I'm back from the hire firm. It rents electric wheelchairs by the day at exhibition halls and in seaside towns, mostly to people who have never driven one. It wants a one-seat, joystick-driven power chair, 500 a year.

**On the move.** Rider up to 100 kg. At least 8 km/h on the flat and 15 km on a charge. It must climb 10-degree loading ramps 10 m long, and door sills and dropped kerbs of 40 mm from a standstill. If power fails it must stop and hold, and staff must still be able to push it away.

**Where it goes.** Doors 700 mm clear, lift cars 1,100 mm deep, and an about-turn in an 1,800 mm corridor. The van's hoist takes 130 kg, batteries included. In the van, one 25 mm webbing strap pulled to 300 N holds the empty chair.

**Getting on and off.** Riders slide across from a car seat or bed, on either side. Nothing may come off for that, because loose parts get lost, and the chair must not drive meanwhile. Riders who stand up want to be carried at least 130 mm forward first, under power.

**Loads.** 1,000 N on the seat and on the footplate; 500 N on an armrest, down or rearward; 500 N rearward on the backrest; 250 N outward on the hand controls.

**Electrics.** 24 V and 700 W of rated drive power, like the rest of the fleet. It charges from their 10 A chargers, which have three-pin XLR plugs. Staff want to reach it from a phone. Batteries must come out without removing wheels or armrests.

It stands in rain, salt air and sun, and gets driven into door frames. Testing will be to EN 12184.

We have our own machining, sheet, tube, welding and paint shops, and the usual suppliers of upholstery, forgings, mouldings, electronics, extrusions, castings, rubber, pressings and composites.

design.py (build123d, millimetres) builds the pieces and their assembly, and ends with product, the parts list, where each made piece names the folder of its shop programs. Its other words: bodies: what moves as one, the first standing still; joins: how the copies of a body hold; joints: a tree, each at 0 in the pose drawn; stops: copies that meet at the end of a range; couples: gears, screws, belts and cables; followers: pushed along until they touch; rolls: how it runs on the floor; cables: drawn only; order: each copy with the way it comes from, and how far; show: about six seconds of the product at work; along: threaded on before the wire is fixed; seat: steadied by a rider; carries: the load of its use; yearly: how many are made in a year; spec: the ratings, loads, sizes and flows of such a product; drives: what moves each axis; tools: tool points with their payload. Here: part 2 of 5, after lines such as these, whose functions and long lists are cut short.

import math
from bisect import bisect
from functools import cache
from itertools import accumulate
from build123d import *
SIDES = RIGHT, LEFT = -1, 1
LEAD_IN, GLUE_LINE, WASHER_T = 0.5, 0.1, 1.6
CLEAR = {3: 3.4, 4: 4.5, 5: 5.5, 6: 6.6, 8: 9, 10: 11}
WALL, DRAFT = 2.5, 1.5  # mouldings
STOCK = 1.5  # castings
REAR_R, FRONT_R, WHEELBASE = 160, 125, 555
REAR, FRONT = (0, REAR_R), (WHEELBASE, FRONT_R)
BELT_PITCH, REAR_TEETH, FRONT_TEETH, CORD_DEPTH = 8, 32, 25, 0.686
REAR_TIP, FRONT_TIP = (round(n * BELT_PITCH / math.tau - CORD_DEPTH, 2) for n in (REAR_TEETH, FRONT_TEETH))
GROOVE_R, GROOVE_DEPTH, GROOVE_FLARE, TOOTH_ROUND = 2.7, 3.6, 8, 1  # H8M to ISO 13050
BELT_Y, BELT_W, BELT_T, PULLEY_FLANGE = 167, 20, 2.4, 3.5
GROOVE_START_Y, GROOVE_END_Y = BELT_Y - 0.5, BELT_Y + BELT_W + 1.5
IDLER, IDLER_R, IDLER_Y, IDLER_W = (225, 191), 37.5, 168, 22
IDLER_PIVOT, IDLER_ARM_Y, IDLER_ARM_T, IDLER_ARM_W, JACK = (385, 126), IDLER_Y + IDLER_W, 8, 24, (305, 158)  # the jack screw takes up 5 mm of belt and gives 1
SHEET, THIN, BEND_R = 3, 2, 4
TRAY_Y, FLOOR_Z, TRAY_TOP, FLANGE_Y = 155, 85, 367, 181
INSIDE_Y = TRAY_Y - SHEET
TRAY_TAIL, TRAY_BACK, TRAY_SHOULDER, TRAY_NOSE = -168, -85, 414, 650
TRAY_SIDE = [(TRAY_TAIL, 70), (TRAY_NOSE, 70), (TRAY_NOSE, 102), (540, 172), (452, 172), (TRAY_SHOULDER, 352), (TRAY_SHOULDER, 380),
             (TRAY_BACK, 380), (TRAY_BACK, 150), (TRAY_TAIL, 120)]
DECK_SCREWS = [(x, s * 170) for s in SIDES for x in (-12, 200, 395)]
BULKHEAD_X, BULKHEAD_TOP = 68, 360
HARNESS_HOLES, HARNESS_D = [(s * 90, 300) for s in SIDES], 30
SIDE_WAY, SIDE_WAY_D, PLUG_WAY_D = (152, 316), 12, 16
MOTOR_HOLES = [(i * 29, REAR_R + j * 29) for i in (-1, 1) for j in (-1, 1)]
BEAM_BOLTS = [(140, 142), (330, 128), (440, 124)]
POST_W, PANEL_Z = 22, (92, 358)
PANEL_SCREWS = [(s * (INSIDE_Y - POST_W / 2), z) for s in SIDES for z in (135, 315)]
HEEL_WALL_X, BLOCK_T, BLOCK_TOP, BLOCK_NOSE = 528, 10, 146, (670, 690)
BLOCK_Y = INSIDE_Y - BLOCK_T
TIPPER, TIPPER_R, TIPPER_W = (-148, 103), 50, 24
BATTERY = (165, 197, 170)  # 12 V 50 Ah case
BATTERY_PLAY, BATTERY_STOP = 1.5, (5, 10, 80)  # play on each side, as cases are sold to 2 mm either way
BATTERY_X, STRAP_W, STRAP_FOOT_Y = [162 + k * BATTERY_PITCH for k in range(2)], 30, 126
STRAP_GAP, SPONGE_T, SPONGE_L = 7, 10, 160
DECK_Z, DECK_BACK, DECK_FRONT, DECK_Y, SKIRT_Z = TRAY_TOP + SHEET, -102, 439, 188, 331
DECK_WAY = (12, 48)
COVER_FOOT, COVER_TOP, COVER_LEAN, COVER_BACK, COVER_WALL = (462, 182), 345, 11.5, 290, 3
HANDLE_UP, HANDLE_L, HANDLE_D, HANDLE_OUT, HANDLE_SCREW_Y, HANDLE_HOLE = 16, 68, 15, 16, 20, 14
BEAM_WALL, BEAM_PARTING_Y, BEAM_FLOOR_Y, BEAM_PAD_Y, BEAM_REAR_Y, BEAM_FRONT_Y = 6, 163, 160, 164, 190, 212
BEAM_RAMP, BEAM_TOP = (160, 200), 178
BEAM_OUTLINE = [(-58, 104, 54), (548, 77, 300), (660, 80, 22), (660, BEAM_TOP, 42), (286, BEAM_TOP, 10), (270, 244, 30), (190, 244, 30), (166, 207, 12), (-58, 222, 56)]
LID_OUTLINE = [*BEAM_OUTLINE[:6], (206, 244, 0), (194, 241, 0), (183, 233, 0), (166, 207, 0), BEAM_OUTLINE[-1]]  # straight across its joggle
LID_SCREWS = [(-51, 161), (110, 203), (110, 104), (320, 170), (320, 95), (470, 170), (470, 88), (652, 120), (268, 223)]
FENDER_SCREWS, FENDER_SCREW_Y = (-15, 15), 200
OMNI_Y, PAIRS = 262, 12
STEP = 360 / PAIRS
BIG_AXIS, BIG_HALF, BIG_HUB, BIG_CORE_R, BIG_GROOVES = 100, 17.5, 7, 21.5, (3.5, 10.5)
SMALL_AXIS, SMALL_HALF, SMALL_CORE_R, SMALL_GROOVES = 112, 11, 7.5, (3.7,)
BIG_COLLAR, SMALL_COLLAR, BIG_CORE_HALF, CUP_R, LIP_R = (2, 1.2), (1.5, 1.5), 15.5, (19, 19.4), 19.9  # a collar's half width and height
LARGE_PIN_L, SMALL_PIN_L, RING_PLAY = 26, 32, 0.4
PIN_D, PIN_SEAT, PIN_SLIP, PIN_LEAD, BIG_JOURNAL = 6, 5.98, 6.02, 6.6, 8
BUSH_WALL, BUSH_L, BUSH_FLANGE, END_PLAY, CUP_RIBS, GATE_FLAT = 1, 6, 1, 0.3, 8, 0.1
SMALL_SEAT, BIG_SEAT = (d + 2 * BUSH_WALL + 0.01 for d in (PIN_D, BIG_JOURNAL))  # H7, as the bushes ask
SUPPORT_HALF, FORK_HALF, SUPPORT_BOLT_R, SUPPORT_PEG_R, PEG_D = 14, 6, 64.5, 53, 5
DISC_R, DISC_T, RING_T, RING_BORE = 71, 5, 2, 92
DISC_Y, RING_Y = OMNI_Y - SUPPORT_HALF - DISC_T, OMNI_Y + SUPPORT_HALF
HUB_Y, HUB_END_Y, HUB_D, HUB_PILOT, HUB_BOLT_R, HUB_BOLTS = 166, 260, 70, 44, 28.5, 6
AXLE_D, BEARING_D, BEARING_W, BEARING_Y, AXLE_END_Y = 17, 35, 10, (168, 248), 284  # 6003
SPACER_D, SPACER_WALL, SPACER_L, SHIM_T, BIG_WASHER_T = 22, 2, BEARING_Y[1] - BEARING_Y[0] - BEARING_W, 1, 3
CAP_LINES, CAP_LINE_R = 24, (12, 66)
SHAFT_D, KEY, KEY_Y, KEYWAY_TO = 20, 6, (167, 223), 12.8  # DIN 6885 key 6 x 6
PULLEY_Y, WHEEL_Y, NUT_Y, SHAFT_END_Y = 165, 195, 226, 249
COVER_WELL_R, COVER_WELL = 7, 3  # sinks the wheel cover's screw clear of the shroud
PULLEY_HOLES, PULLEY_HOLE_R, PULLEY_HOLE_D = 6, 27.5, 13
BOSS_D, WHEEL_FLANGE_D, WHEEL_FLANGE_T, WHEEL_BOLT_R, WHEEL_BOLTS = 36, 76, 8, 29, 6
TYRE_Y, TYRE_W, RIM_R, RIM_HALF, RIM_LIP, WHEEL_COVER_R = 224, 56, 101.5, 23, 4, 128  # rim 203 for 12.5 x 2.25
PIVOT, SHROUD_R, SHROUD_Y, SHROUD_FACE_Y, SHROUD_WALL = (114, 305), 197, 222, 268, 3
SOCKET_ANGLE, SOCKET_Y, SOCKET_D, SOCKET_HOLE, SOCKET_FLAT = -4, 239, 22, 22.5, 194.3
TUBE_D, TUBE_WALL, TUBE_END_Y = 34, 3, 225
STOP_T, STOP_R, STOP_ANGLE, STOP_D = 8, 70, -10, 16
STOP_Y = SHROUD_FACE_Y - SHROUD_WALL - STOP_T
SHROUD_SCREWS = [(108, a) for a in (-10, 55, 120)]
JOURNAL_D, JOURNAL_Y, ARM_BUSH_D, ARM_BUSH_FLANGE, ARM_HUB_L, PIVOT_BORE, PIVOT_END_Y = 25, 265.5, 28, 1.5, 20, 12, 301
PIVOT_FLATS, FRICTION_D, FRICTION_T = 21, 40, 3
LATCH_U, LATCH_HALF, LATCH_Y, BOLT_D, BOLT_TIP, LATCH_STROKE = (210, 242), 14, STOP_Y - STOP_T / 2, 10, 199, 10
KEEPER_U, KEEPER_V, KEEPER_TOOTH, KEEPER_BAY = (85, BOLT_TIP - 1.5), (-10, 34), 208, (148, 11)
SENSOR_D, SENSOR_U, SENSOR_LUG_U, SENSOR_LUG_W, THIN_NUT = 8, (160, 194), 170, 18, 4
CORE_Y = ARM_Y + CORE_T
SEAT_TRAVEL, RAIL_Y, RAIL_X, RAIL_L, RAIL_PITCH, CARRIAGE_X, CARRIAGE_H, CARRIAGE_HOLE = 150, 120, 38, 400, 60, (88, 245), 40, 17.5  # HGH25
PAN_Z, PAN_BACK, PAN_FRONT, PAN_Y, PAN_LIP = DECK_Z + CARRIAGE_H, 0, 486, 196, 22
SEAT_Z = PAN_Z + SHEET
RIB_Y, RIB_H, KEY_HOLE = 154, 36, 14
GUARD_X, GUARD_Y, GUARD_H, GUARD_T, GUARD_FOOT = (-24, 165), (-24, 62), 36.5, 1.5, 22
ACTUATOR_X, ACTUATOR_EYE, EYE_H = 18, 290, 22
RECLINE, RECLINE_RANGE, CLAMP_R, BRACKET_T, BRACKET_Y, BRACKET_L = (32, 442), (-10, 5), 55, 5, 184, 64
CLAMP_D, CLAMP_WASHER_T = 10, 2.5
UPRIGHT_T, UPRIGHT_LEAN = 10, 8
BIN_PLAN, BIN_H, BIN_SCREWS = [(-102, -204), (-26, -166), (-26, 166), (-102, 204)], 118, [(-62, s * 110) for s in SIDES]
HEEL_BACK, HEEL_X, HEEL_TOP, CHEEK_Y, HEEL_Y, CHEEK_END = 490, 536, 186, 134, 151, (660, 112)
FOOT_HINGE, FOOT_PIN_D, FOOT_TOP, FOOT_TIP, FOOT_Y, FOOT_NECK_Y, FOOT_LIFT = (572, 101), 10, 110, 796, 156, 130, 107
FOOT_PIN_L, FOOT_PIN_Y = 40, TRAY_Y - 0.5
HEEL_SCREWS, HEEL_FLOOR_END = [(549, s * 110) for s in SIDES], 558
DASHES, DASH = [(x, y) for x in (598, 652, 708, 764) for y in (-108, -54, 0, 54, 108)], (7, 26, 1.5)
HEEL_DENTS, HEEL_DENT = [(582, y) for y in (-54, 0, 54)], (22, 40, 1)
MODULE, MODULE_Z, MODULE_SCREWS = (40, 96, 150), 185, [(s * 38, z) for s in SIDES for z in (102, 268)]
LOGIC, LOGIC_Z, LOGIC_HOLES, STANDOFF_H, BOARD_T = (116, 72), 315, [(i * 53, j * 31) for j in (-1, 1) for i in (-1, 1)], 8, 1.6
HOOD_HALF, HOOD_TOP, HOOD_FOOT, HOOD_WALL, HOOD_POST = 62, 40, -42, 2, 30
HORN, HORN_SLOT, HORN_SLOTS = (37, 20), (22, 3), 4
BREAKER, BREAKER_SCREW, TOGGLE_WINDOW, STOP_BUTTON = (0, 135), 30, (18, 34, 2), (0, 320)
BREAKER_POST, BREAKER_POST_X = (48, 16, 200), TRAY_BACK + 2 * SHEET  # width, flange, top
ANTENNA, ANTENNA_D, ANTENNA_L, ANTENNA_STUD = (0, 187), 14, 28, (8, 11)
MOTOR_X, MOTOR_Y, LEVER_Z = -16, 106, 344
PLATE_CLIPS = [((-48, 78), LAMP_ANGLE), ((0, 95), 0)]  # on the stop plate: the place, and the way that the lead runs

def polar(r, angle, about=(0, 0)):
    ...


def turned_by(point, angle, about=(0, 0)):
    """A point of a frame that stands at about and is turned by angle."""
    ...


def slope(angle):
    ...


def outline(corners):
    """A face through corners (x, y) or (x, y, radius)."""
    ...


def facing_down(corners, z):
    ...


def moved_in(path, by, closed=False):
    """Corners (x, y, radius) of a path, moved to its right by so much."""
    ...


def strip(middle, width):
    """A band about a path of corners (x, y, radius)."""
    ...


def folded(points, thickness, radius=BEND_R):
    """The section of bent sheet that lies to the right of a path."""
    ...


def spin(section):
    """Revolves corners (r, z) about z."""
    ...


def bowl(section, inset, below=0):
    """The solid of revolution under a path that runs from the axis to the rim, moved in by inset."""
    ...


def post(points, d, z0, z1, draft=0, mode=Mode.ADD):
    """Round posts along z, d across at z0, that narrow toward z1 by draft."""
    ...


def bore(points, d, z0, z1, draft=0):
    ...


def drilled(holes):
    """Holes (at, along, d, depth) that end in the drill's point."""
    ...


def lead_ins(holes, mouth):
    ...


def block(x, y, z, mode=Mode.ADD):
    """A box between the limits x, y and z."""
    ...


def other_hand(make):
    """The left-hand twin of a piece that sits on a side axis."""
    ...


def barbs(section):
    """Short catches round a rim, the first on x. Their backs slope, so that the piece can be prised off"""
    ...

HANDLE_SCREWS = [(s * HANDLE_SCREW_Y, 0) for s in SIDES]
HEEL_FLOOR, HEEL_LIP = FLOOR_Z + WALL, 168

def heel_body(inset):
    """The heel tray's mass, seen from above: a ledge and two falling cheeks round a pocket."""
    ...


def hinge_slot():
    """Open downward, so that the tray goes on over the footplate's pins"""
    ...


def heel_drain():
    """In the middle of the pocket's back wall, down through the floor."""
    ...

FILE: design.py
def make_heel_tray():
    with BuildPart() as part:
        add(heel_body(0))
        add(heel_body(WALL), mode=Mode.SUBTRACT)
        with BuildSketch(Plane.XZ):
            Polygon((HEEL_BACK - 10, HEEL_LIP), (HEEL_BACK + 15, HEEL_LIP), (HEEL_BACK + 15, FLOOR_Z), (CHEEK_END[0], FLOOR_Z), (CHEEK_END[0], 200), (HEEL_BACK - 10, 200), align=None)
        extrude(amount=HEEL_Y, both=True, mode=Mode.INTERSECT)
        block((HEEL_FLOOR_END, FOOT_TIP), (3 - CHEEK_Y, CHEEK_Y - 3), (FLOOR_Z, HEEL_FLOOR), Mode.SUBTRACT)
        add([hinge_slot(), heel_drain()], mode=Mode.SUBTRACT)
        bore(HEEL_SCREWS, CLEAR[6], FLOOR_Z, HEEL_FLOOR + 1)
    return part.part


FOOT_UNDER, FOOT_SKIN, FOOT_POCKET_Y, FOOT_LUG_Y = 93, 5, 120, 106
CROSS_RIB_R, FOOT_RIM_R = 8, 3.5  # the pockets' corners; small at the rim, so that the ribs meet it without a heavy place
FOOT_PARTING, FOOT_RIB = FOOT_TOP - FOOT_SKIN, FOOT_HINGE[0] + 10
FOOT_HOLES = [((FOOT_HINGE[0], s * FOOT_NECK_Y, FOOT_HINGE[1]), (0, -s, 0), FOOT_PIN_D + 0.2, FOOT_NECK_Y - FOOT_PIN_Y + FOOT_PIN_L + 1) for s in SIDES]


def hinge_room():
    """Under the footplate's rear edge, between its two lugs"""
    back = FOOT_HINGE[0] - 20
    with BuildPart() as part:
        with BuildSketch(Plane.XY.offset(FOOT_UNDER)):
            add(outline([(back, -FOOT_LUG_Y), (FOOT_RIB, -FOOT_LUG_Y, 4), (FOOT_RIB, FOOT_LUG_Y, 4), (back, FOOT_LUG_Y)]))
        extrude(amount=FOOT_PARTING - FOOT_UNDER, taper=3)
        fillet(part.edges().group_by(Axis.Z)[-1], 2)
    return part.part


@cache
def footplate_casting():
    back, rib, neck = FOOT_HINGE[0] - 8, FOOT_RIB, CHEEK_END[0] + 5
    half = [(back, FOOT_NECK_Y, 10), (neck, FOOT_NECK_Y, 10), (neck + 4, FOOT_Y, 12), (FOOT_TIP, FOOT_Y, 42)]
    plan = half + [(x, -y, r) for x, y, r in half[::-1]]
    with BuildPart() as part:
        extrude(outline(plan).moved(Pos(0, 0, FOOT_PARTING)), FOOT_SKIN, taper=3)
        fillet(part.edges().group_by(Axis.Z)[-1], 4)
        extrude(facing_down(plan, FOOT_PARTING), FOOT_PARTING - FOOT_UNDER, taper=3)
        with BuildSketch(Plane.XY.offset(FOOT_UNDER)):  # pockets between the ribs; the cross rib rests on the axle blocks' noses
            for y0, y1 in ((-FOOT_POCKET_Y, -43), (-37, 37), (43, FOOT_POCKET_Y)):
                for rim, cross in ((rib + 6, BLOCK_NOSE[0] + 5), (FOOT_TIP - 7, BLOCK_NOSE[1])):
                    add(outline([(rim, y0, FOOT_RIM_R), (cross, y0, CROSS_RIB_R), (cross, y1, CROSS_RIB_R), (rim, y1, FOOT_RIM_R)]))
            for s in SIDES:  # the side pockets follow the rim round the front corners
                inner, outer = s * (FOOT_POCKET_Y + 6), s * (FOOT_Y - 7)
                add(outline([(BLOCK_NOSE[1], inner, CROSS_RIB_R), (FOOT_TIP - 8, inner, FOOT_RIM_R), (FOOT_TIP - 22, outer, 32), (BLOCK_NOSE[1], outer, CROSS_RIB_R)]))
        pockets = extrude(amount=FOOT_PARTING - FOOT_UNDER, taper=3, mode=Mode.PRIVATE)
        add([hinge_room(), *(pocket.fillet(2, pocket.edges().group_by(Axis.Z)[-1]) for pocket in pockets.solids())], mode=Mode.SUBTRACT)
        with BuildSketch(Plane.XY.offset(FOOT_TOP)):
            with Locations(*DASHES):
                SlotOverall(DASH[1], DASH[0], rotation=90)
        extrude(amount=DASH[2], taper=30)
        with BuildSketch(Plane.XY.offset(FOOT_TOP - HEEL_DENT[2])):
            with Locations(*HEEL_DENTS):
                RectangleRounded(*HEEL_DENT[:2], 3)
        extrude(amount=HEEL_DENT[2], taper=-30, mode=Mode.SUBTRACT)
    return part.part


def make_footplate():
    with BuildPart() as part:
        add(footplate_casting())
        drilled(FOOT_HOLES)
    return part.part


# ---------------------------------------------------------------- Side beams

def rim_y(x):
    """Where the beam's open side lies: narrow beside the tyre, wide in front of it."""
    return BEAM_REAR_Y if x < BEAM_RAMP[0] else BEAM_FRONT_Y


RIM_PATH = [(-70, BEAM_REAR_Y), (BEAM_RAMP[0], BEAM_REAR_Y), (BEAM_RAMP[1], BEAM_FRONT_Y), (670, BEAM_FRONT_Y)]
BEAM_PADS, MOTOR_WAY, COUNTERSINK = [(FRONT, 60), *((at, 24) for at in BEAM_BOLTS)], 46, 18
LID_HOLES = [((*p, rim_y(p[0])), (0, 0, -1), 4, 14) for p in LID_SCREWS]
FENDER_HOLES = [((WHEELBASE + x, BEAM_TOP, FENDER_SCREW_Y), (0, -1, 0), 5, 17) for x in FENDER_SCREWS]
JACK_Y, JACK_L, JACK_NUT_Z = IDLER_ARM_Y + IDLER_ARM_T / 2, 35, BEAM_TOP - 0.45
TENSION_HOLES = [((*IDLER_PIVOT, IDLER_ARM_Y), (0, 0, -1), 8, 23), ((JACK[0], BEAM_TOP, JACK_Y), (0, -1, 0), 8, 21)]


@cache
def beam_casting():
    """In side view, with stock on the back face and on the pads."""
    edge, back = BEAM_OUTLINE[::-1], TRAY_Y - STOCK
    with BuildPart() as part:
        extrude(outline(edge).moved(Pos(0, 0, BEAM_PARTING_Y)), BEAM_FRONT_Y - BEAM_PARTING_Y, taper=1)
        extrude(facing_down(edge, BEAM_PARTING_Y), BEAM_PARTING_Y - back, taper=2)
        fillet(part.edges().group_by(Axis.Z)[0], 5)
        with BuildPart(mode=Mode.SUBTRACT) as pocket:
            extrude(facing_down(moved_in(edge, BEAM_WALL - 0.5, True), BEAM_FRONT_Y), BEAM_FRONT_Y - BEAM_FLOOR_Y, taper=1)
            fillet(pocket.edges().group_by(Axis.Z)[0], 2)
        post(LID_SCREWS, 10, BEAM_FRONT_Y, BEAM_FLOOR_Y - 1, -1)
        post([(WHEELBASE + x, BEAM_TOP - 8) for x in FENDER_SCREWS], 12, BEAM_FRONT_Y, BEAM_FLOOR_Y - 1, -1)
        with BuildSketch(Plane.XY.offset(BEAM_FLOOR_Y - 1)):  # for the jack screw
            with Locations((JACK[0], BEAM_TOP - 7.5)):
                SlotOverall(26, 13)
        extrude(amount=JACK_Y + 12 - BEAM_FLOOR_Y, taper=1)
        post([IDLER_PIVOT], IDLER_ARM_W, IDLER_ARM_Y + STOCK, BEAM_FLOOR_Y - 1, -2)
        post([REAR], 98, BEAM_FLOOR_Y - 1, BEAM_PAD_Y, 10)
        for at, d in BEAM_PADS:
            post([at], d, BEAM_FLOOR_Y - 1, BEAM_PAD_Y + STOCK, 10)
        with BuildSketch(Plane.XZ):
            Polygon(*RIM_PATH, (670, 230), (-70, 230), align=None)
        extrude(amount=-300, mode=Mode.SUBTRACT)
    return part.part


@cache
def make_right_beam():
    with BuildPart() as part:
        add(beam_casting())
        split(bisect_by=Plane.XY.offset(TRAY_Y))
        for at, d in BEAM_PADS:
            bore([at], d, BEAM_PAD_Y, BEAM_PAD_Y + STOCK)
        bore([REAR], MOTOR_WAY, TRAY_Y, BEAM_PAD_Y)
        bore([FRONT], AXLE_D + 0.02, TRAY_Y, BEAM_PAD_Y)
        bore(BEAM_BOLTS + MOTOR_HOLES, CLEAR[8], TRAY_Y, BEAM_PAD_Y)
        bore(MOTOR_HOLES, COUNTERSINK, BEAM_PAD_Y, BEAM_PAD_Y - 4.5, 45)
        bore([IDLER_PIVOT], IDLER_ARM_W + 2, IDLER_ARM_Y, IDLER_ARM_Y + STOCK)
        drilled(LID_HOLES + FENDER_HOLES + TENSION_HOLES)
    return part.part


def make_left_beam():
    return other_hand(make_right_beam)


@cache
def make_right_beam_lid():
    with BuildPart() as part:
        extrude(Plane.XZ * folded(RIM_PATH[::-1], THIN, 3), 300, dir=(0, 1, 0))
        extrude(outline(moved_in(LID_OUTLINE[::-1], 1, True)), 300, mode=Mode.INTERSECT)
        ramp = part.faces().filter_by(lambda f: f.normal_at().X > 0.4 and f.normal_at().Z < -0.8).sort_by(SortBy.AREA)[-1]
        extrude(ramp, -THIN)  # its edges are square to the sheet
        bore([REAR], MOTOR_WAY, TRAY_Y, 230)
        bore([FRONT], HUB_D + 2, TRAY_Y, 230)
        bore(LID_SCREWS, CLEAR[4], TRAY_Y, 230)
        bore([IDLER_PIVOT], 8, TRAY_Y, 230)  # a key eases the idler arm's screw through this
    return part.part


def make_left_beam_lid():
    return other_hand(make_right_beam_lid)


def make_idler_arm():
    """In side view. The jack screw bears on its level back"""
    z = JACK[1] - IDLER_ARM_W / 2
    with BuildPart() as part:
        with BuildSketch():
            add(strip([(*IDLER_PIVOT, 0), (JACK[0] + 30, z, 40), (IDLER[0] + 28, z, 26), (*IDLER, 0)], IDLER_ARM_W))
            with Locations(IDLER_PIVOT, IDLER):
                Circle(IDLER_ARM_W / 2 + 2)
        extrude(amount=IDLER_ARM_T)
        bore([IDLER_PIVOT], 8.2, 0, IDLER_ARM_T)
        bore([IDLER], 8, 0, IDLER_ARM_T)
    return part.part


# ---------------------------------------------------------------- Omni wheels

def core_skin(r, half, collar):
    """A core's outside from its middle to one end. Its collar keys the tread, on which drive and brake push along the axis"""
    wide, high = collar
    return [(r + high, 0), (r + high - wide * slope(1), wide), (r - wide * slope(1), wide + high * slope(15)), (r - half * slope(1), half)]


def both_ends(half):
    """A section's corners (r, z) from one end to the other, out of those from the middle to one end."""
    return [(r, -z, *rest) for r, z, *rest in half[:0:-1]] + half


BIG_SKIN, SMALL_SKIN = core_skin(BIG_CORE_R, BIG_CORE_HALF, BIG_COLLAR), core_skin(SMALL_CORE_R, SMALL_HALF, SMALL_COLLAR)
BIG_LIP = [(LIP_R, BIG_CORE_HALF), (LIP_R + 0.1, BIG_HALF)]


def tread(axis, half, inside, grooves):
    """A roller's TPU skin: its outline is an arc of the wheel's circle."""
    end = math.sqrt(FRONT_R ** 2 - half ** 2) - axis
    with BuildPart() as part:
        with BuildSketch(Plane.XZ) as section:
            with BuildLine():
                ThreePointArc((end, -half), (FRONT_R - axis, 0), (end, half))
                Polyline((end, half), *both_ends(inside)[::-1], (end, -half))
            make_face()
            with Locations(*[(math.sqrt(FRONT_R ** 2 - z * z) - axis, s * z) for z in grooves for s in SIDES]):
                Polygon((-1, -0.5), (0.5, -1.3), (0.5, 1.3), (-1, 0.5), align=None, mode=Mode.SUBTRACT)
        revolve(axis=Axis.Z)
    return part.part


def make_large_tread():
    """Its lips wrap both ends of the core, to which a primer bonds it."""
    return tread(BIG_AXIS, BIG_HALF, BIG_SKIN + BIG_LIP, BIG_GROOVES)


def make_small_tread():
    return tread(SMALL_AXIS, SMALL_HALF, SMALL_SKIN, SMALL_GROOVES)


def large_core_casting():
    """Cupped at both ends, so that the forks and the small rollers reach into it; ribs bear the rim of each cup."""
    half = [(4.3, 0), (4.5, BIG_HUB - 1), (BIG_SEAT / 2 + LEAD_IN, BIG_HUB), (7.8, BIG_HUB), (8, 1.4, 1), (CUP_R[0], 1.4, 1), (CUP_R[1], BIG_CORE_HALF), *BIG_SKIN[::-1]]
    with BuildPart() as rib:
        with BuildSketch():
            with Locations((13.6, 0)):
                Rectangle(13.6, 2)
        extrude(amount=BIG_HALF, taper=1, both=True)
        extrude(Plane.XZ * outline([(6, -6), (21, -14), (21, 14), (6, 6)]), 2, both=True, mode=Mode.INTERSECT)
    with BuildPart() as part:
        spin(both_ends(half)[1:])
        with PolarLocations(0, CUP_RIBS):
            add(rib.part)
        land, high = BIG_SKIN[0][0] - GATE_FLAT, BIG_COLLAR[0] + 1  # a flat on which the gate is trimmed
        extrude(Plane.XZ * outline([(land, 0), (land - high * slope(1), -high), (25, -high), (25, high), (land - high * slope(1), high)]), 5, both=True, mode=Mode.SUBTRACT)
    return part.part


def make_large_core():
    with BuildPart() as part:
        add(large_core_casting())
        bore([(0, 0)], BIG_SEAT, -BIG_HUB, BIG_HUB)
    return part.part


def small_core_moulding():
    half = [(3.4, 0), (3.6, SMALL_HALF - 0.9), (SMALL_SEAT / 2 + LEAD_IN, SMALL_HALF), *SMALL_SKIN[::-1]]
    with BuildPart() as part:
        spin(both_ends(half)[1:])
    return part.part


def make_small_core():
    with BuildPart() as part:
        add(small_core_moulding())
        bore([(0, 0)], SMALL_SEAT, -SMALL_HALF, SMALL_HALF)
    return part.part


FORK_IN, FORK_OUT, FORK_ARM = SMALL_HALF + BUSH_FLANGE + END_PLAY, BIG_HUB + BUSH_FLANGE + END_PLAY, 3.2
# A large pin is pressed into one support up to its shoulder. It slips into the next and stops short of its cast face, so that the pegs alone place the supports
PIN_SHOULDER = FORK_OUT - RING_PLAY / 2
SUPPORT_HOLES = [((SMALL_AXIS, FORK_IN + FORK_ARM, 0), (0, -1, 0), PIN_SEAT, 35)] + [
    ((*turned_by((BIG_AXIS, -s * FORK_OUT), s * STEP / 2), 0), (*polar(1, s * (STEP / 2 - 90)), 0), PIN_SEAT if s > 0 else PIN_SLIP, 8) for s in SIDES]


def make_large_pin():
    """Alike at both ends; the forks set the roller's end play"""
    half = [(BIG_JOURNAL / 2, PIN_SHOULDER - 0.2), (BIG_JOURNAL / 2 - 0.2, PIN_SHOULDER), (PIN_D / 2, PIN_SHOULDER), (PIN_D / 2, LARGE_PIN_L / 2 - 0.4), (PIN_D / 2 - 0.3, LARGE_PIN_L / 2), (0, LARGE_PIN_L / 2)]
    with BuildPart() as part:
        spin([*half, *[(r, -z) for r, z in half[::-1]]])
    return part.part


@cache
def support_casting():
    """About the wheel's middle, x along its radius: a foot, a web and a fork with a small roller between its arms and a large one on each side."""
    arm = [(80, 2.2, 0), (85.5, 3.2, 4), (*turned_by((94.5, -FORK_OUT), STEP / 2), 1.5), (*turned_by((105.5, -FORK_OUT), STEP / 2), 1.5), (108.5, FORK_IN + FORK_ARM, 2),
           (117.3, FORK_IN + FORK_ARM, 1.4), (117.3, FORK_IN, 1), (98.2, FORK_IN, 1.5)]
    web = [(SUPPORT_PEG_R, 2.2, 0), (SUPPORT_BOLT_R, 4, 0), (75, 4, 2), (77.5, 2.2, 2), (97.5, 2.2, 1.5)]  # thick at its root, which takes the drive's push
    with BuildPart() as part:
        with BuildSketch():
            add(outline([*arm, (89.5, 0, 3), *[(x, -y, r) for x, y, r in arm[::-1]]]))
        extrude(amount=FORK_HALF, taper=2)
        with BuildPart():
            extrude(outline(web + [(x, -y, r) for x, y, r in web[::-1]]), 24, taper=1.5)
            with BuildSketch(Plane.XZ):
                add(outline([(50, 0), (100, 0), (100, 23), (80, 19, 8), (74.5, SUPPORT_HALF - 2.5, 2), (DISC_R - 0.5, SUPPORT_HALF - 2.5), (DISC_R - 1.5, SUPPORT_HALF), (50, SUPPORT_HALF)]))
            extrude(amount=5, both=True, mode=Mode.INTERSECT)
        post([(SUPPORT_BOLT_R, 0)], 11, 0, SUPPORT_HALF, 1.5)
        post([(SUPPORT_PEG_R, 0)], 7.5, 0, SUPPORT_HALF, 1.5)
        post([(SUPPORT_PEG_R, 0)], PEG_D, SUPPORT_HALF, SUPPORT_HALF + 2.5, 4)
        bore([(SUPPORT_BOLT_R, 0)], 5.3, 0, SUPPORT_HALF, -2.6)
        mirror(about=Plane.XY)
    return part.part


def make_roller_support():
    with BuildPart() as part:
        add(support_casting())
        drilled(SUPPORT_HOLES)
        lead_ins(SUPPORT_HOLES, PIN_LEAD)
    return part.part


def round_the_wheel(r, count=PAIRS):
    return [polar(r, k * 360 / count) for k in range(count)]


def make_wheel_disc():
    with BuildPart() as part:
        post([(0, 0)], 2 * DISC_R, 0, DISC_T)
        bore([(0, 0)], HUB_PILOT + 0.3, 0, DISC_T)
        bore(round_the_wheel(HUB_BOLT_R, HUB_BOLTS), CLEAR[6], 0, DISC_T)
        bore(round_the_wheel(SUPPORT_PEG_R), PEG_D + 0.2, 0, DISC_T)
        bore(round_the_wheel(SUPPORT_BOLT_R), 5, 0, DISC_T)
    return part.part


def make_wheel_ring():
    with BuildPart() as part:
        post([(0, 0)], 2 * DISC_R, 0, RING_T)
        bore([(0, 0)], RING_BORE, 0, RING_T)
        bore(round_the_wheel(SUPPORT_PEG_R), PEG_D + 0.2, 0, RING_T)
        bore(round_the_wheel(SUPPORT_BOLT_R), CLEAR[5], 0, RING_T)
    return part.part


CAP_R, CAP_FOOT = DISC_R + 2.2, -RING_T - 1.8
CAP_BARB = 0.7  # deep enough for a cap that has grown in the sun


def make_hub_cap():
    """Its barbs snap over the edge of the wheel ring; fine lines fan out over its dome."""
    r, dome = DISC_R + 0.1, [(0, 10.5), (20, 10.5, 400), (CAP_R - 0.3, 7, 4), (CAP_R, CAP_FOOT)]
    catches = barbs([(r + 1, CAP_FOOT), (r, CAP_FOOT), (DISC_R - CAP_BARB, -RING_T - 0.05 - CAP_BARB), (DISC_R + 1, -RING_T - 0.05 + 1)])
    with BuildPart() as lines:
        with BuildSketch():
            with PolarLocations(sum(CAP_LINE_R) / 2, CAP_LINES):
                Rectangle(CAP_LINE_R[1] - CAP_LINE_R[0], 1)
        extrude(amount=12)
        revolve(Plane.XZ * outline([*dome, (0, CAP_FOOT)]).moved(Pos(0, -0.4)), Axis.Z, mode=Mode.SUBTRACT)
    with BuildPart() as part:
        spin([*dome, (r + 0.3, CAP_FOOT), (r, 0), (r - 1.2, 0), (r - 1.3, 5.1, 2), (20, 8.5, 398), (0, 8.5)])
        add(catches)
        add(lines.part, mode=Mode.SUBTRACT)
    return part.part


def groove_side(tip, grow=0):
    """One side of the belt groove on the x axis, moved into the groove by grow: root, both ends of the flank, middle and end of the tooth's round."""
    root, reach = (tip - GROOVE_DEPTH + GROOVE_R, 0), GROOVE_R + TOOTH_ROUND
    along, across = turned_by(root, -GROOVE_FLARE)
    flank = math.sqrt((tip - TOOTH_ROUND) ** 2 - (across + reach) ** 2) - along
    centre = turned_by((flank, reach), GROOVE_FLARE, root)
    first, last = GROOVE_FLARE - 90, math.degrees(math.atan2(centre[1], centre[0]))
    return [polar(GROOVE_R - grow, 180, root), polar(GROOVE_R - grow, 90 + GROOVE_FLARE, root), *(polar(TOOTH_ROUND + grow, a, centre) for a in (first, (first + last) / 2, last))]


def belt_groove(tip, grow=0):
    """The edges of one groove, from tooth to tooth."""
    root, *near = groove_side(tip, grow)
    far = [(x, -y) for x, y in near]
    with BuildLine(mode=Mode.PRIVATE) as groove:
        ThreePointArc(*far[:0:-1])
        Line(far[1], far[0])
        ThreePointArc(far[0], root, near[0])
        Line(near[0], near[1])
        ThreePointArc(*near[1:])
    return groove.edges()


def belt_grooves(teeth, tip, z0, z1):
    x, y = groove_side(tip)[-1]
    gap = Face(Wire([*belt_groove(tip), *Wire.make_polygon([(x, y), (x + 0.8, y + 0.1), (x + 0.8, -y - 0.1), (x, -y)], close=False).edges()]))
    add([Solid.extrude(gap.rotate(Axis.Z, k * 360 / teeth).moved(Pos(0, 0, z0)), (0, 0, z1 - z0)) for k in range(teeth)], mode=Mode.SUBTRACT)


HUB_OUTSIDE = [(FRONT_TIP - LEAD_IN, HUB_Y), (FRONT_TIP, HUB_Y + LEAD_IN), (FRONT_TIP, GROOVE_END_Y), (FRONT_TIP + 1, GROOVE_END_Y), (HUB_D / 2, GROOVE_END_Y + LEAD_IN), (HUB_D / 2, DISC_Y),
               (HUB_PILOT / 2, DISC_Y), (HUB_PILOT / 2, HUB_END_Y - 1), (HUB_PILOT / 2 - 1, HUB_END_Y)]
HUB_HOLES = [((*p, DISC_Y), (0, 0, -1), 6, 18) for p in round_the_wheel(HUB_BOLT_R, HUB_BOLTS)]


def front_hub_blank():
    seat = (BEARING_D - 0.02) / 2  # N7
    with BuildPart() as part:
        spin([*HUB_OUTSIDE, (seat + LEAD_IN, HUB_END_Y), (seat, HUB_END_Y - LEAD_IN), (seat, BEARING_Y[1]), (15, BEARING_Y[1]), (15, BEARING_Y[0] + BEARING_W),
              (seat, BEARING_Y[0] + BEARING_W), (seat, HUB_Y + LEAD_IN), (seat + LEAD_IN, HUB_Y)])
    return part.part


def make_front_hub():
    """The belt pulley, its outboard flange and both 6003 seats are cut on one piece."""
    with BuildPart() as part:
        add(front_hub_blank())
        belt_grooves(FRONT_TEETH, FRONT_TIP, HUB_Y, GROOVE_END_Y)
        drilled(HUB_HOLES)
    return part.part


AXLE_HEAD_Y, AXLE_FLATS, AXLE_THREAD_Y = BLOCK_Y - 5, 24, BEARING_Y[1] + BEARING_W + 1
RELIEF_D, RELIEF_L = 13, 4  # DIN 76 for M16: the nut has 3 mm in reserve


def axle_blank():
    r = AXLE_D / 2
    with BuildPart() as part:
        spin([(0, AXLE_HEAD_Y), (14.5, AXLE_HEAD_Y), (15, AXLE_HEAD_Y + LEAD_IN), (15, BLOCK_Y), (r, BLOCK_Y), (r, AXLE_THREAD_Y - LEAD_IN), (8, AXLE_THREAD_Y),
              (8, AXLE_END_Y - 1.5), (6.5, AXLE_END_Y), (0, AXLE_END_Y)])
    return part.part

def make_front_axle():
    with BuildPart() as part:
        add(axle_blank())
        bore([(0, 0)], AXLE_D, AXLE_THREAD_Y, AXLE_THREAD_Y + RELIEF_L)
        post([(0, 0)], RELIEF_D, AXLE_THREAD_Y, AXLE_THREAD_Y + RELIEF_L)
        block((-20, 20), (-AXLE_FLATS / 2, AXLE_FLATS / 2), (AXLE_HEAD_Y, AXLE_END_Y), Mode.INTERSECT)
    return part.part


def make_bearing_spacer():
    with BuildPart() as part:
        post([(0, 0)], SPACER_D, 0, SPACER_L)
        bore([(0, 0)], SPACER_D - 2 * SPACER_WALL, 0, SPACER_L)
    return part.part


# ---------------------------------------------------------------- Rear wheels

def keyway(z0, z1):
    block((0, KEYWAY_TO), (-KEY / 2 - 0.01, KEY / 2 + 0.01), (z0, z1), Mode.SUBTRACT)


def keyed_bore(z0, z1):
    r = SHAFT_D / 2 + 0.01
    return [(r + LEAD_IN, z1), (r, z1 - LEAD_IN), (r, z0 + LEAD_IN), (r + LEAD_IN, z0)]


PULLEY_FACE_Y = BELT_Y + BELT_W + 1
PULLEY_WINDOWS = round_the_wheel(PULLEY_HOLE_R, PULLEY_HOLES)


def rear_pulley_blank():
    rim = REAR_TIP + PULLEY_FLANGE
    with BuildPart() as part:
        spin([(rim, PULLEY_Y), (rim, GROOVE_START_Y - 0.3), (REAR_TIP + 1, GROOVE_START_Y), (REAR_TIP, GROOVE_START_Y), (REAR_TIP, PULLEY_FACE_Y), (BOSS_D / 2, PULLEY_FACE_Y),
              (BOSS_D / 2, WHEEL_Y - LEAD_IN), (BOSS_D / 2 - LEAD_IN, WHEEL_Y), *keyed_bore(PULLEY_Y, WHEEL_Y)])
    return part.part


def make_rear_pulley():
    """Its flange is inboard and that of the front hub outboard: with the idler's two they keep the belt in its track."""
    with BuildPart() as part:
        add(rear_pulley_blank())
        belt_grooves(REAR_TEETH, REAR_TIP, GROOVE_START_Y, PULLEY_FACE_Y)
        bore(PULLEY_WINDOWS, PULLEY_HOLE_D, PULLEY_Y, PULLEY_FACE_Y)
        keyway(PULLEY_Y, WHEEL_Y)
    return part.part


WEB_Y, WHEEL_HOLES = (TYRE_Y - 4, TYRE_Y + 3), round_the_wheel(WHEEL_BOLT_R, WHEEL_BOLTS)
WHEEL_FLANGE_Y = WEB_Y[0] - 1  # the rim's turned pad


def wheel_hub_blank():
    r, flange, back = BOSS_D / 2 - 0.02, WHEEL_FLANGE_D / 2, WHEEL_FLANGE_Y - WHEEL_FLANGE_T
    with BuildPart() as part:
        spin([(r - LEAD_IN, WHEEL_Y), (r, WHEEL_Y + LEAD_IN), (r, back, 3), (flange - LEAD_IN, back), (flange, back + LEAD_IN), (flange, WHEEL_FLANGE_Y - LEAD_IN), (flange - LEAD_IN, WHEEL_FLANGE_Y),
              (r, WHEEL_FLANGE_Y), (r, NUT_Y - 1), (r - 1, NUT_Y), *keyed_bore(WHEEL_Y, NUT_Y)])
    return part.part


def make_wheel_hub():
    """The key bears in steel; the rim is centred on the boss and bolted to the flange"""
    with BuildPart() as part:
        add(wheel_hub_blank())
        bore(WHEEL_HOLES, 6, WHEEL_FLANGE_Y - WHEEL_FLANGE_T, WHEEL_FLANGE_Y)
        keyway(WHEEL_Y, NUT_Y)
    return part.part


def rim_casting(stock=0):
    """Web and barrel, drafted from the web; stock lies on the pad for the hub."""
    y0, y1, lip, pad = TYRE_Y - RIM_HALF, TYRE_Y + RIM_HALF, RIM_R + RIM_LIP, WHEEL_FLANGE_D / 2 + 1
    with BuildPart() as part:
        spin([(0, WHEEL_FLANGE_Y - stock), (pad - stock, WHEEL_FLANGE_Y - stock), (pad + 1, WEB_Y[0]), (95, WEB_Y[0], 4), (96, y0), (lip, y0), (lip + 0.8, TYRE_Y), (lip, y1),
              (96, y1), (95, WEB_Y[1], 4), (0, WEB_Y[1])])
    return part.part


def make_rear_rim():
    with BuildPart() as part:
        add(rim_casting())
        seat, r = RIM_HALF - RIM_LIP, BOSS_D / 2 + 0.01
        with BuildSketch(Plane.XZ):
            Polygon((RIM_R, TYRE_Y - seat), (120, TYRE_Y - seat), (120, TYRE_Y + seat), (RIM_R, TYRE_Y + seat), align=None)
            Polygon((0, WHEEL_FLANGE_Y), (r + LEAD_IN, WHEEL_FLANGE_Y), (r, WHEEL_FLANGE_Y + LEAD_IN), (r, WEB_Y[1]), (0, WEB_Y[1]), align=None)
        revolve(axis=Axis.Z, mode=Mode.SUBTRACT)
        bore(WHEEL_HOLES, CLEAR[6], WHEEL_FLANGE_Y, WEB_Y[1])
    return part.part


WHEEL_COVER_Y = SHAFT_END_Y + WALL + COVER_WELL
WHEEL_COVER_SECTION = [(0, SHAFT_END_Y + WALL, 0), (COVER_WELL_R, SHAFT_END_Y + WALL, 1.5), (COVER_WELL_R + COVER_WELL, WHEEL_COVER_Y, 4),
                       (WHEEL_COVER_R - 0.3, WHEEL_COVER_Y, 3), (WHEEL_COVER_R, WHEEL_COVER_Y - 4, 0)]


def make_wheel_cover():
    with BuildPart() as part:
        add(bowl(WHEEL_COVER_SECTION, 0))
        post([(0, 0)], 2 * (COVER_WELL_R + COVER_WELL), SHAFT_END_Y, SHAFT_END_Y + WALL)
        add(bowl(WHEEL_COVER_SECTION, WALL, COVER_WELL), mode=Mode.SUBTRACT)
        bore([(0, 0)], CLEAR[6], SHAFT_END_Y, SHAFT_END_Y + WALL)
    return part.part


def make_tyre():
    """Its bore is 2% under the rim, which stretches it."""
    seat, half, bed = RIM_HALF - RIM_LIP, TYRE_W / 2, RIM_R - 2.2
    side = [(bed, seat, 0), (bed + RIM_LIP, seat, 0), (bed + RIM_LIP, RIM_HALF, 0), (WHEEL_COVER_R + 1, half - 2, 0), (137, half, 20), (156, half - 1, 14)]
    with BuildPart() as part:
        spin([*[(r, TYRE_Y + z, k) for r, z, k in side], (REAR_R, TYRE_Y + 5), (REAR_R, TYRE_Y - 5), *[(r, TYRE_Y - z, k) for r, z, k in side[::-1]]])
        with BuildSketch(Plane.XZ):
            with Locations(*[(REAR_R, TYRE_Y + s * 8) for s in SIDES]):
                Rectangle(8, 3)
        revolve(axis=Axis.Z, mode=Mode.SUBTRACT)
    return part.part


# ---------------------------------------------------------------- Frame

SIDE_VIEW = Plane.XZ  # x forward, y up, z to the rider's right
END_VIEW = Plane.YZ  # x to the rider's left, y up, z forward


def across(points, d, half=200):
    """Holes from side to side at points (x, z)."""
    add([Solid.make_cylinder(d / 2, 2 * half, Plane((x, -half, z), z_dir=(0, 1, 0))) for x, z in points], mode=Mode.SUBTRACT)


def lengthwise(points, d, x0, x1):
    """Holes along x at points (y, z)."""
    add([Solid.make_cylinder(d / 2, x1 - x0, Plane((x0, y, z), z_dir=(1, 0, 0))) for y, z in points], mode=Mode.SUBTRACT)


STRAP_SCREWS = [(x, s * STRAP_FOOT_Y) for x in BATTERY_X for s in SIDES]
CLINCH_HOLE = 8.7
FLOOR_NUTS = STRAP_SCREWS + HEEL_SCREWS


def make_floor():
    with BuildPart() as part:
        block((TRAY_TAIL, TRAY_NOSE), (-INSIDE_Y, INSIDE_Y), (FLOOR_Z - SHEET, FLOOR_Z))
        bore(FLOOR_NUTS, CLINCH_HOLE, FLOOR_Z - SHEET, FLOOR_Z)
    return part.part


@cache
def make_right_side():
    """It carries a motor, a beam and the deck, and runs out to the anti-tip wheel."""
    with BuildPart() as part:
        extrude(END_VIEW * folded([(-FLANGE_Y, TRAY_TOP), (-INSIDE_Y, TRAY_TOP), (-INSIDE_Y, FLOOR_Z - SHEET)], SHEET), 700, both=True)
        extrude(SIDE_VIEW * outline(TRAY_SIDE), 200, both=True, mode=Mode.INTERSECT)
        across([REAR], 44.3)
        across([FRONT], AXLE_D + 0.3)
        across([PIVOT], TUBE_D + 0.3)
        across([SIDE_WAY], PLUG_WAY_D)
        across(MOTOR_HOLES + BEAM_BOLTS + [TIPPER], CLEAR[8])
        across([FOOT_HINGE], CLEAR[FOOT_PIN_D])
        with BuildSketch(SIDE_VIEW):
            with Locations((228, 295)):
                RectangleRounded(110, 90, 20)
        extrude(amount=200, both=True, mode=Mode.SUBTRACT)
        bore(DECK_SCREWS, CLINCH_HOLE, TRAY_TOP - SHEET, TRAY_TOP)
    return part.part


def make_left_side():
    return other_hand(make_right_side)


def wall_outline(top):
    return [(-INSIDE_Y + 6, FLOOR_Z), (INSIDE_Y - 6, FLOOR_Z), (INSIDE_Y, FLOOR_Z + 6), (INSIDE_Y, top), (-INSIDE_Y, top), (-INSIDE_Y, FLOOR_Z + 6)]


STANDOFFS = [(y, LOGIC_Z + z) for y, z in LOGIC_HOLES]


def make_bulkhead():
    with BuildPart() as part:
        extrude(outline(wall_outline(BULKHEAD_TOP)), SHEET)
        bore(HARNESS_HOLES, HARNESS_D + 4, 0, SHEET)
        bore(MODULE_SCREWS, CLINCH_HOLE, 0, SHEET)
        bore(STANDOFFS, 4.2, 0, SHEET)
    return part.part


def make_front_wall():
    """It leans behind the battery cover; its origin is between the handle's screws."""
    low = -(COVER_FOOT[1] - FLOOR_Z) / math.cos(math.radians(COVER_LEAN)) - HANDLE_UP + (COVER_WALL + SHEET) * slope(COVER_LEAN)
    half = [(INSIDE_Y - 6, low), (INSIDE_Y, low + 6), (INSIDE_Y, -32), (60, -32, 6), (45, 16, 8)]
    with BuildPart() as part:
        extrude(outline(half + [(-c[0], *c[1:]) for c in half[::-1]]), SHEET)
        bore(HANDLE_SCREWS, CLINCH_HOLE, 0, SHEET)
    return part.part


def make_heel_wall():
    """It ties the two axle blocks together, and its flange bears the heel tray's ledge."""
    front, top = HEEL_WALL_X + SHEET, HEEL_TOP - WALL - 0.3
    with BuildPart() as part:
        extrude(SIDE_VIEW * folded([(HEEL_BACK + 10, top), (front, top), (front, FLOOR_Z)], SHEET), INSIDE_Y, both=True)
        extrude(END_VIEW * outline(wall_outline(HEEL_TOP)), TRAY_NOSE, mode=Mode.INTERSECT)
    return part.part


def make_axle_block():
    """In side view. It takes the moment of the front axle and carries the footplate's pin; the footplate rests on its nose."""
    back, (heel, tip), low = HEEL_WALL_X + SHEET, BLOCK_NOSE, FLOOR_Z - 9
    with BuildPart() as part:
        extrude(outline([(back + 6, FLOOR_Z), (TRAY_NOSE + 0.5, FLOOR_Z), (TRAY_NOSE + 0.5, low, 3), (tip - 12, low, 8), (tip, FLOOR_Z, 4), (tip, FOOT_UNDER, 1), (heel - 7, FOOT_UNDER, 4),
                         (TRAY_NOSE + 6, FOOT_UNDER + 11, 6), (WHEELBASE + 16, BLOCK_TOP, 10), (back, BLOCK_TOP), (back, FLOOR_Z + 6)]), BLOCK_T)
        bore([FRONT], AXLE_D + 0.02, 0, BLOCK_T)
        bore([FOOT_HINGE], FOOT_PIN_D - 0.02, 0, BLOCK_T)
    return part.part


def make_panel_post():
    with BuildPart() as part:
        block((-POST_W / 2, POST_W / 2), PANEL_Z, (0, SHEET))
        bore([(0, z) for y, z in PANEL_SCREWS if y > 0], CLINCH_HOLE, 0, SHEET)
    return part.part


def make_cross_tube():
    with BuildPart() as part:
        post([(0, 0)], TUBE_D, -TUBE_END_Y, TUBE_END_Y)
        bore([(0, 0)], TUBE_D - 2 * TUBE_WALL, -TUBE_END_Y, TUBE_END_Y)
        lengthwise([(0, y) for y, _ in HARNESS_HOLES], PLUG_WAY_D, -TUBE_D, 0)
    return part.part


OUTER_BUSH_Y = JOURNAL_Y + ARM_HUB_L + 2 * ARM_BUSH_FLANGE
PIVOT_THREAD_Y, FLATS_Y = OUTER_BUSH_Y + FRICTION_T, OUTER_BUSH_Y - 1
STOP_SEAT_D, COLLAR_D = 35, 40


def make_pivot_pin():
    """Hollow for the pod's cable; welded into the cross tube. Two flats keep the friction washer from turning the nut."""
    spigot, r, b = TUBE_D / 2 - TUBE_WALL - 0.1, JOURNAL_D / 2, PIVOT_BORE / 2
    with BuildPart() as part:
        spin([(b, TUBE_END_Y - 16), (b + 4, TUBE_END_Y - 20), (spigot - 1, TUBE_END_Y - 20), (spigot, TUBE_END_Y - 19), (spigot, TUBE_END_Y), (COLLAR_D / 2, TUBE_END_Y), (COLLAR_D / 2, STOP_Y), (STOP_SEAT_D / 2, STOP_Y),
              (STOP_SEAT_D / 2, JOURNAL_Y), (r, JOURNAL_Y), (r, PIVOT_THREAD_Y - 1), (r - 0.5, PIVOT_THREAD_Y - 0.5), (10, PIVOT_THREAD_Y - 0.5), (10, PIVOT_END_Y - 1),
              (9, PIVOT_END_Y), (b + 1, PIVOT_END_Y), (b, PIVOT_END_Y - 1)])
        for s in SIDES:
            block((-r, r), sorted((s * PIVOT_FLATS / 2, s * JOURNAL_D)), (FLATS_Y, PIVOT_END_Y), Mode.SUBTRACT)
    return part.part


def make_friction_washer():
    with BuildPart() as part:
        with BuildSketch():
            Circle(FRICTION_D / 2)
            with BuildSketch(mode=Mode.SUBTRACT):
                Circle(JOURNAL_D / 2 + 0.2)
                Rectangle(FRICTION_D, PIVOT_FLATS + 0.3, mode=Mode.INTERSECT)
        extrude(amount=FRICTION_T)
    return part.part


def make_stop_plate():
    with BuildPart() as part:
        with BuildSketch():
            add(outline([(*polar(32, 232), 22), (*polar(132, -22), 14), (*polar(126, 38), 14), (*polar(126, 60), 14), (*polar(132, 130), 14)]))
            add(outline([(*polar(40, 75), 8), (*polar(74, 30), 8), (*polar(90, 70), 8), (*polar(92, 112), 8)]), mode=Mode.SUBTRACT)
        extrude(amount=STOP_T)
        bore([(0, 0)], STOP_SEAT_D + 0.3, 0, STOP_T)
        bore([polar(STOP_R, STOP_ANGLE)], 14.2, 0, STOP_T)
        bore([polar(*p) for p in SHROUD_SCREWS], 5, 0, STOP_T)
        bore([at for at, _ in PLATE_CLIPS], 4, 0, STOP_T)
    return part.part


def make_latch_keeper():
    """Along the lowered arm. The latch's bolt rides up its ramp and drops behind its tooth, onto the switch that lies in its bay."""
    (root, floor), (low, high), (bay, roof), flank = KEEPER_U, KEEPER_V, KEEPER_BAY, BOLT_D / 2 + 0.3
    with BuildPart() as part:
        extrude(outline([(root, low, 6), (bay - 16, low, 6), (bay, roof, 8), (floor - 3, roof, 4), (floor, flank), (KEEPER_TOOTH, flank, 0.5), (KEEPER_TOOTH, flank + 5, 4), (floor - 3, high, 3),
                         (root, high - 8, 6)]), STOP_T)
    return part.part


def make_switch_lug():
    """It hangs from the roof of the keeper's bay, and holds the arm switch in line with the bolt."""
    r, roof = SENSOR_LUG_W / 2, KEEPER_BAY[1]
    with BuildPart() as part:
        extrude(outline([(-r, roof), (-r, -r, 6), (r, -r, 6), (r, roof)]), SHEET)
        bore([(0, 0)], SENSOR_D + 0.3, 0, SHEET)
    return part.part


def make_stop_pin():
    r, y = STOP_D / 2, STOP_Y + STOP_T
    with BuildPart() as part:
        spin([(0, STOP_Y - 3), (6.5, STOP_Y - 3), (7, STOP_Y - 2.5), (7, y), (r, y), (r, CORE_Y), (r - 1, CORE_Y + 1), (0, CORE_Y + 1)])
    return part.part


RAIL_HOLES = range(20, RAIL_L, RAIL_PITCH)
RAIL_SCREWS = [(RAIL_X + x, s * RAIL_Y) for s in SIDES for x in RAIL_HOLES[::2]]
GUARD_SCREWS = [(x, y + s * (GUARD_FOOT - 9)) for x in (0, 140) for y, s in zip(GUARD_Y, SIDES)]


def lid_part(x, half, z, drop):
    """Sheet folded down at the front and at both sides, with the corners open."""
    extrude(END_VIEW.offset(x[0]) * folded([(-half, z - drop), (-half, z), (half, z), (half, z - drop)], SHEET), x[1] - x[0] - SHEET - BEND_R - 2)
    extrude(SIDE_VIEW * folded([(x[1] - 30, z), (x[1], z), (x[1], z - drop)], SHEET), half - SHEET - BEND_R - 2, both=True)


def make_deck():
    with BuildPart() as part:
        lid_part((DECK_BACK, DECK_FRONT), DECK_Y, DECK_Z, DECK_Z - SKIRT_Z)  # square corners with bend reliefs
        block((DECK_FRONT - SHEET, DECK_FRONT), (-DECK_Y + 0.5, DECK_Y - 0.5), (SKIRT_Z, DECK_Z - SHEET - BEND_R - 2))
        for s in SIDES:
            block((DECK_FRONT - 10, DECK_FRONT - SHEET - 0.5), sorted((s * DECK_Y, s * (DECK_Y - SHEET))), (SKIRT_Z, DECK_Z - SHEET - BEND_R - 2))
        bore(DECK_SCREWS + RAIL_SCREWS, CLEAR[6], TRAY_TOP, DECK_Z)
        bore([(ACTUATOR_X, 0)], 8.3, TRAY_TOP, DECK_Z)
        bore(BIN_SCREWS + GUARD_SCREWS, CLINCH_HOLE, TRAY_TOP, DECK_Z)
        bore([DECK_WAY], PLUG_WAY_D, TRAY_TOP, DECK_Z)
    return part.part


def make_seat_guard():
    """A hat over the actuator. The pan's rear edge never leaves its flat top, so that nothing shears there, and it keeps rain off the cable's way."""
    right, left = GUARD_Y
    path = [(left + GUARD_FOOT, 0), (left, 0), (left, GUARD_H), (right, GUARD_H), (right, 0), (right - GUARD_FOOT, 0)]
    with BuildPart() as part:
        extrude(END_VIEW.offset(GUARD_X[0]) * folded(path, GUARD_T, GUARD_T), GUARD_X[1] - GUARD_X[0])
        bore(GUARD_SCREWS, CLEAR[6], 0, GUARD_T)
    return part.part


HOOD_DEPTH = STANDOFF_H + BOARD_T + HOOD_POST + HOOD_WALL


def hood_body(inset):
    with BuildPart() as part:
        with BuildSketch():
            with Locations((0, HOOD_TOP - inset)):
                RectangleRounded(2 * (HOOD_HALF - inset), 4 * HOOD_TOP, 4.5 - inset, align=(Align.CENTER, Align.MAX))
        extrude(amount=HOOD_DEPTH - inset, taper=1)
        fillet(part.edges().group_by(Axis.Z)[-1], 3 - inset)
    return part.part


def make_logic_cover():
    """About the logic board's middle, z backward from the bulkhead. It sheds drips and spray; the cables rise into it from below."""
    with BuildPart() as part:
        add(hood_body(0))
        add(hood_body(HOOD_WALL), mode=Mode.SUBTRACT)
        block((-HOOD_HALF, HOOD_HALF), (HOOD_FOOT, HOOD_TOP), (0, HOOD_DEPTH), Mode.INTERSECT)
        bore(LOGIC_HOLES[2:], CLEAR[3], HOOD_DEPTH - HOOD_WALL, HOOD_DEPTH)
        with BuildSketch(Plane.XY.offset(HOOD_DEPTH)):  # the horn sounds through these, in the upright face
            with Locations(HORN):
                with GridLocations(0, 2 * HORN_SLOT[1], 1, HORN_SLOTS):
                    SlotOverall(*HORN_SLOT)
        extrude(amount=-HOOD_WALL, mode=Mode.SUBTRACT)
    return part.part


PANEL_Y, PANEL_X = INSIDE_Y - 1, TRAY_BACK + SHEET
BREAKER_SCREWS = [(BREAKER[0], BREAKER[1] + s * BREAKER_SCREW) for s in SIDES]


def make_rear_panel():
    """It comes off backward over the breaker's toggle and the antenna, and bares the power module and the logic board."""
    with BuildPart() as part:
        block((TRAY_BACK, PANEL_X), (-PANEL_Y, PANEL_Y), PANEL_Z)
        lengthwise(PANEL_SCREWS, CLEAR[6], TRAY_BACK, PANEL_X)
        lengthwise([STOP_BUTTON], SOCKET_HOLE, TRAY_BACK, PANEL_X)
        lengthwise([ANTENNA], ANTENNA_D + 4, TRAY_BACK, PANEL_X)
        with BuildSketch(END_VIEW.offset(TRAY_BACK)):
            with Locations(BREAKER):
                RectangleRounded(*TOGGLE_WINDOW)
            with Locations(*[(s * MOTOR_Y, LEVER_Z) for s in SIDES]):
                SlotOverall(44, 14)
            with Locations((0, 152)):
                with GridLocations(120, 12, 2, 7):
                    SlotOverall(55, 5)
        extrude(amount=SHEET, mode=Mode.SUBTRACT)
    return part.part


def make_breaker_post():
    """A channel that stands on the floor just inside the rear panel: breaker, antenna and their leads stay on the frame."""
    (wide, flange, top), x = BREAKER_POST, BREAKER_POST_X
    path = [(x + flange, -wide / 2), (x, -wide / 2), (x, wide / 2), (x + flange, wide / 2)]
    with BuildPart() as part:
        extrude(Plane.XY.offset(FLOOR_Z) * folded(path, SHEET), top - FLOOR_Z)
        lengthwise(BREAKER_SCREWS, CLEAR[4], x, x + SHEET)
        lengthwise([ANTENNA], ANTENNA_STUD[0] + 0.3, x, x + SHEET)
        with BuildSketch(END_VIEW.offset(x)):
            with Locations(BREAKER):
                RectangleRounded(*TOGGLE_WINDOW)
        extrude(amount=SHEET, mode=Mode.SUBTRACT)
    return part.part


def make_battery_stop():
    """Flat bar that stands on edge on the floor: seven fence in the feet of the two batteries."""
    with BuildPart() as part:
        Box(*BATTERY_STOP, align=(Align.CENTER, Align.MIN, Align.CENTER))
    return part.part


def make_battery_strap():
    """A hat across the battery, with a hook over its front and its back; it presses through a sponge."""
    x, y, top = BATTERY[0] / 2 + BATTERY_PLAY, BATTERY[1] / 2 + BATTERY_PLAY, BATTERY[2] + STRAP_GAP
    half = [(STRAP_FOOT_Y + 10, 0), (STRAP_FOOT_Y - 12, 0), (y, top)]
    with BuildPart() as part:
        extrude(END_VIEW * folded(half + [(-y, z) for y, z in half[::-1]], THIN, 3), STRAP_W / 2, both=True)
        extrude(SIDE_VIEW * folded([(x, top - 25), (x, top), (-x, top), (-x, top - 25)], THIN, 3), STRAP_W / 2, both=True)
        bore([(0, s * STRAP_FOOT_Y) for s in SIDES], CLEAR[6], 0, THIN)
    return part.part


def make_handle_bracket():
    y = HANDLE_L / 2 + THIN
    with BuildPart() as part:
        extrude(SIDE_VIEW * folded([(y, HANDLE_OUT + 10), (y, 0), (-y, 0), (-y, HANDLE_OUT + 10)], THIN, 2), 10, both=True)
        fillet(part.edges().filter_by(Axis.X).group_by(Axis.Z)[-1], 9.5)
        bore(HANDLE_SCREWS, CLEAR[6], 0, THIN)
        lengthwise([(0, HANDLE_OUT)], CLEAR[5], -y, y)
    return part.part


def make_handle_bar():
    r = HANDLE_D / 2
    with BuildPart() as part:
        spin([(0, 0), (r - 1, 0), (r, 1), (r, HANDLE_L - 1), (r - 1, HANDLE_L), (0, HANDLE_L)])
        drilled([((0, 0, 0), (0, 0, 1), 5, HANDLE_HOLE), ((0, 0, HANDLE_L), (0, 0, -1), 5, HANDLE_HOLE)])
    return part.part


# ---------------------------------------------------------------- Seat frame

CARRIAGES = [(x, s * RAIL_Y) for s in SIDES for x in CARRIAGE_X]
CARRIAGE_HOLES = [(i * CARRIAGE_HOLE, j * CARRIAGE_HOLE) for i in (-1, 1) for j in (-1, 1)]
CARRIAGE_SCREWS = [(x + a, y + b) for x, y in CARRIAGES for a, b in CARRIAGE_HOLES]


def make_seat_pan():
    with BuildPart() as part:
        lid_part((PAN_BACK, PAN_FRONT), PAN_Y, SEAT_Z, PAN_LIP)
        bore(CARRIAGE_SCREWS, CLEAR[6], PAN_Z, SEAT_Z)
        bore([(ACTUATOR_EYE, 0)], 8.3, PAN_Z, SEAT_Z)
        bore([at for at in DECK_SCREWS if at[0] > PAN_BACK], KEY_HOLE, PAN_Z, SEAT_Z)  # the deck's screws are reached through these
        with BuildSketch(Plane.XY.offset(PAN_Z)):  # lightening windows, clear of the seat guard
            with Locations((395, -85), (395, 85)):
                RectangleRounded(110, 110, 25)
        extrude(amount=SHEET, mode=Mode.SUBTRACT)
    return part.part


def make_seat_rib():
    """In side view. It carries the pan's overhang and the backrest to the carriages; its level lower edge keeps a gap over the deck that takes no finger."""
    tip = PAN_FRONT - 14
    with BuildPart() as part:
        extrude(outline([(PAN_BACK + 2, 0), (tip, 0), (tip, -RIB_H, 8), (PAN_BACK + 2, -RIB_H, 2)]), SHEET)
    return part.part


def arc_slot(r, start, end, d, about=(0, 0)):
    """The slot that a pin of diameter d sweeps from start to end, with play at its flanks and none at its ends."""
    play = 0.25
    back = math.degrees(play / r)
    SlotArc(Edge.make_circle(r, Plane((*about, 0)), start + back, end - back), d + 2 * play)


def make_back_bracket():
    """A U across the pan; each ear has the backrest's pivot and the slot of its clamp."""
    y, top = BRACKET_Y, RECLINE[1] + CLAMP_R + 18
    with BuildPart() as part:
        extrude(END_VIEW.offset(PAN_BACK) * folded([(y, top), (y, SEAT_Z), (-y, SEAT_Z), (-y, top)], BRACKET_T, BRACKET_T), BRACKET_L)
        fillet(part.edges().filter_by(Axis.Y).group_by(Axis.Z)[-1], 12)
        across([RECLINE], 8.2)
        with BuildSketch(SIDE_VIEW):
            arc_slot(CLAMP_R, 90 + UPRIGHT_LEAN - RECLINE_RANGE[1], 90 + UPRIGHT_LEAN - RECLINE_RANGE[0], CLAMP_D, RECLINE)
        extrude(amount=200, both=True, mode=Mode.SUBTRACT)
    return part.part
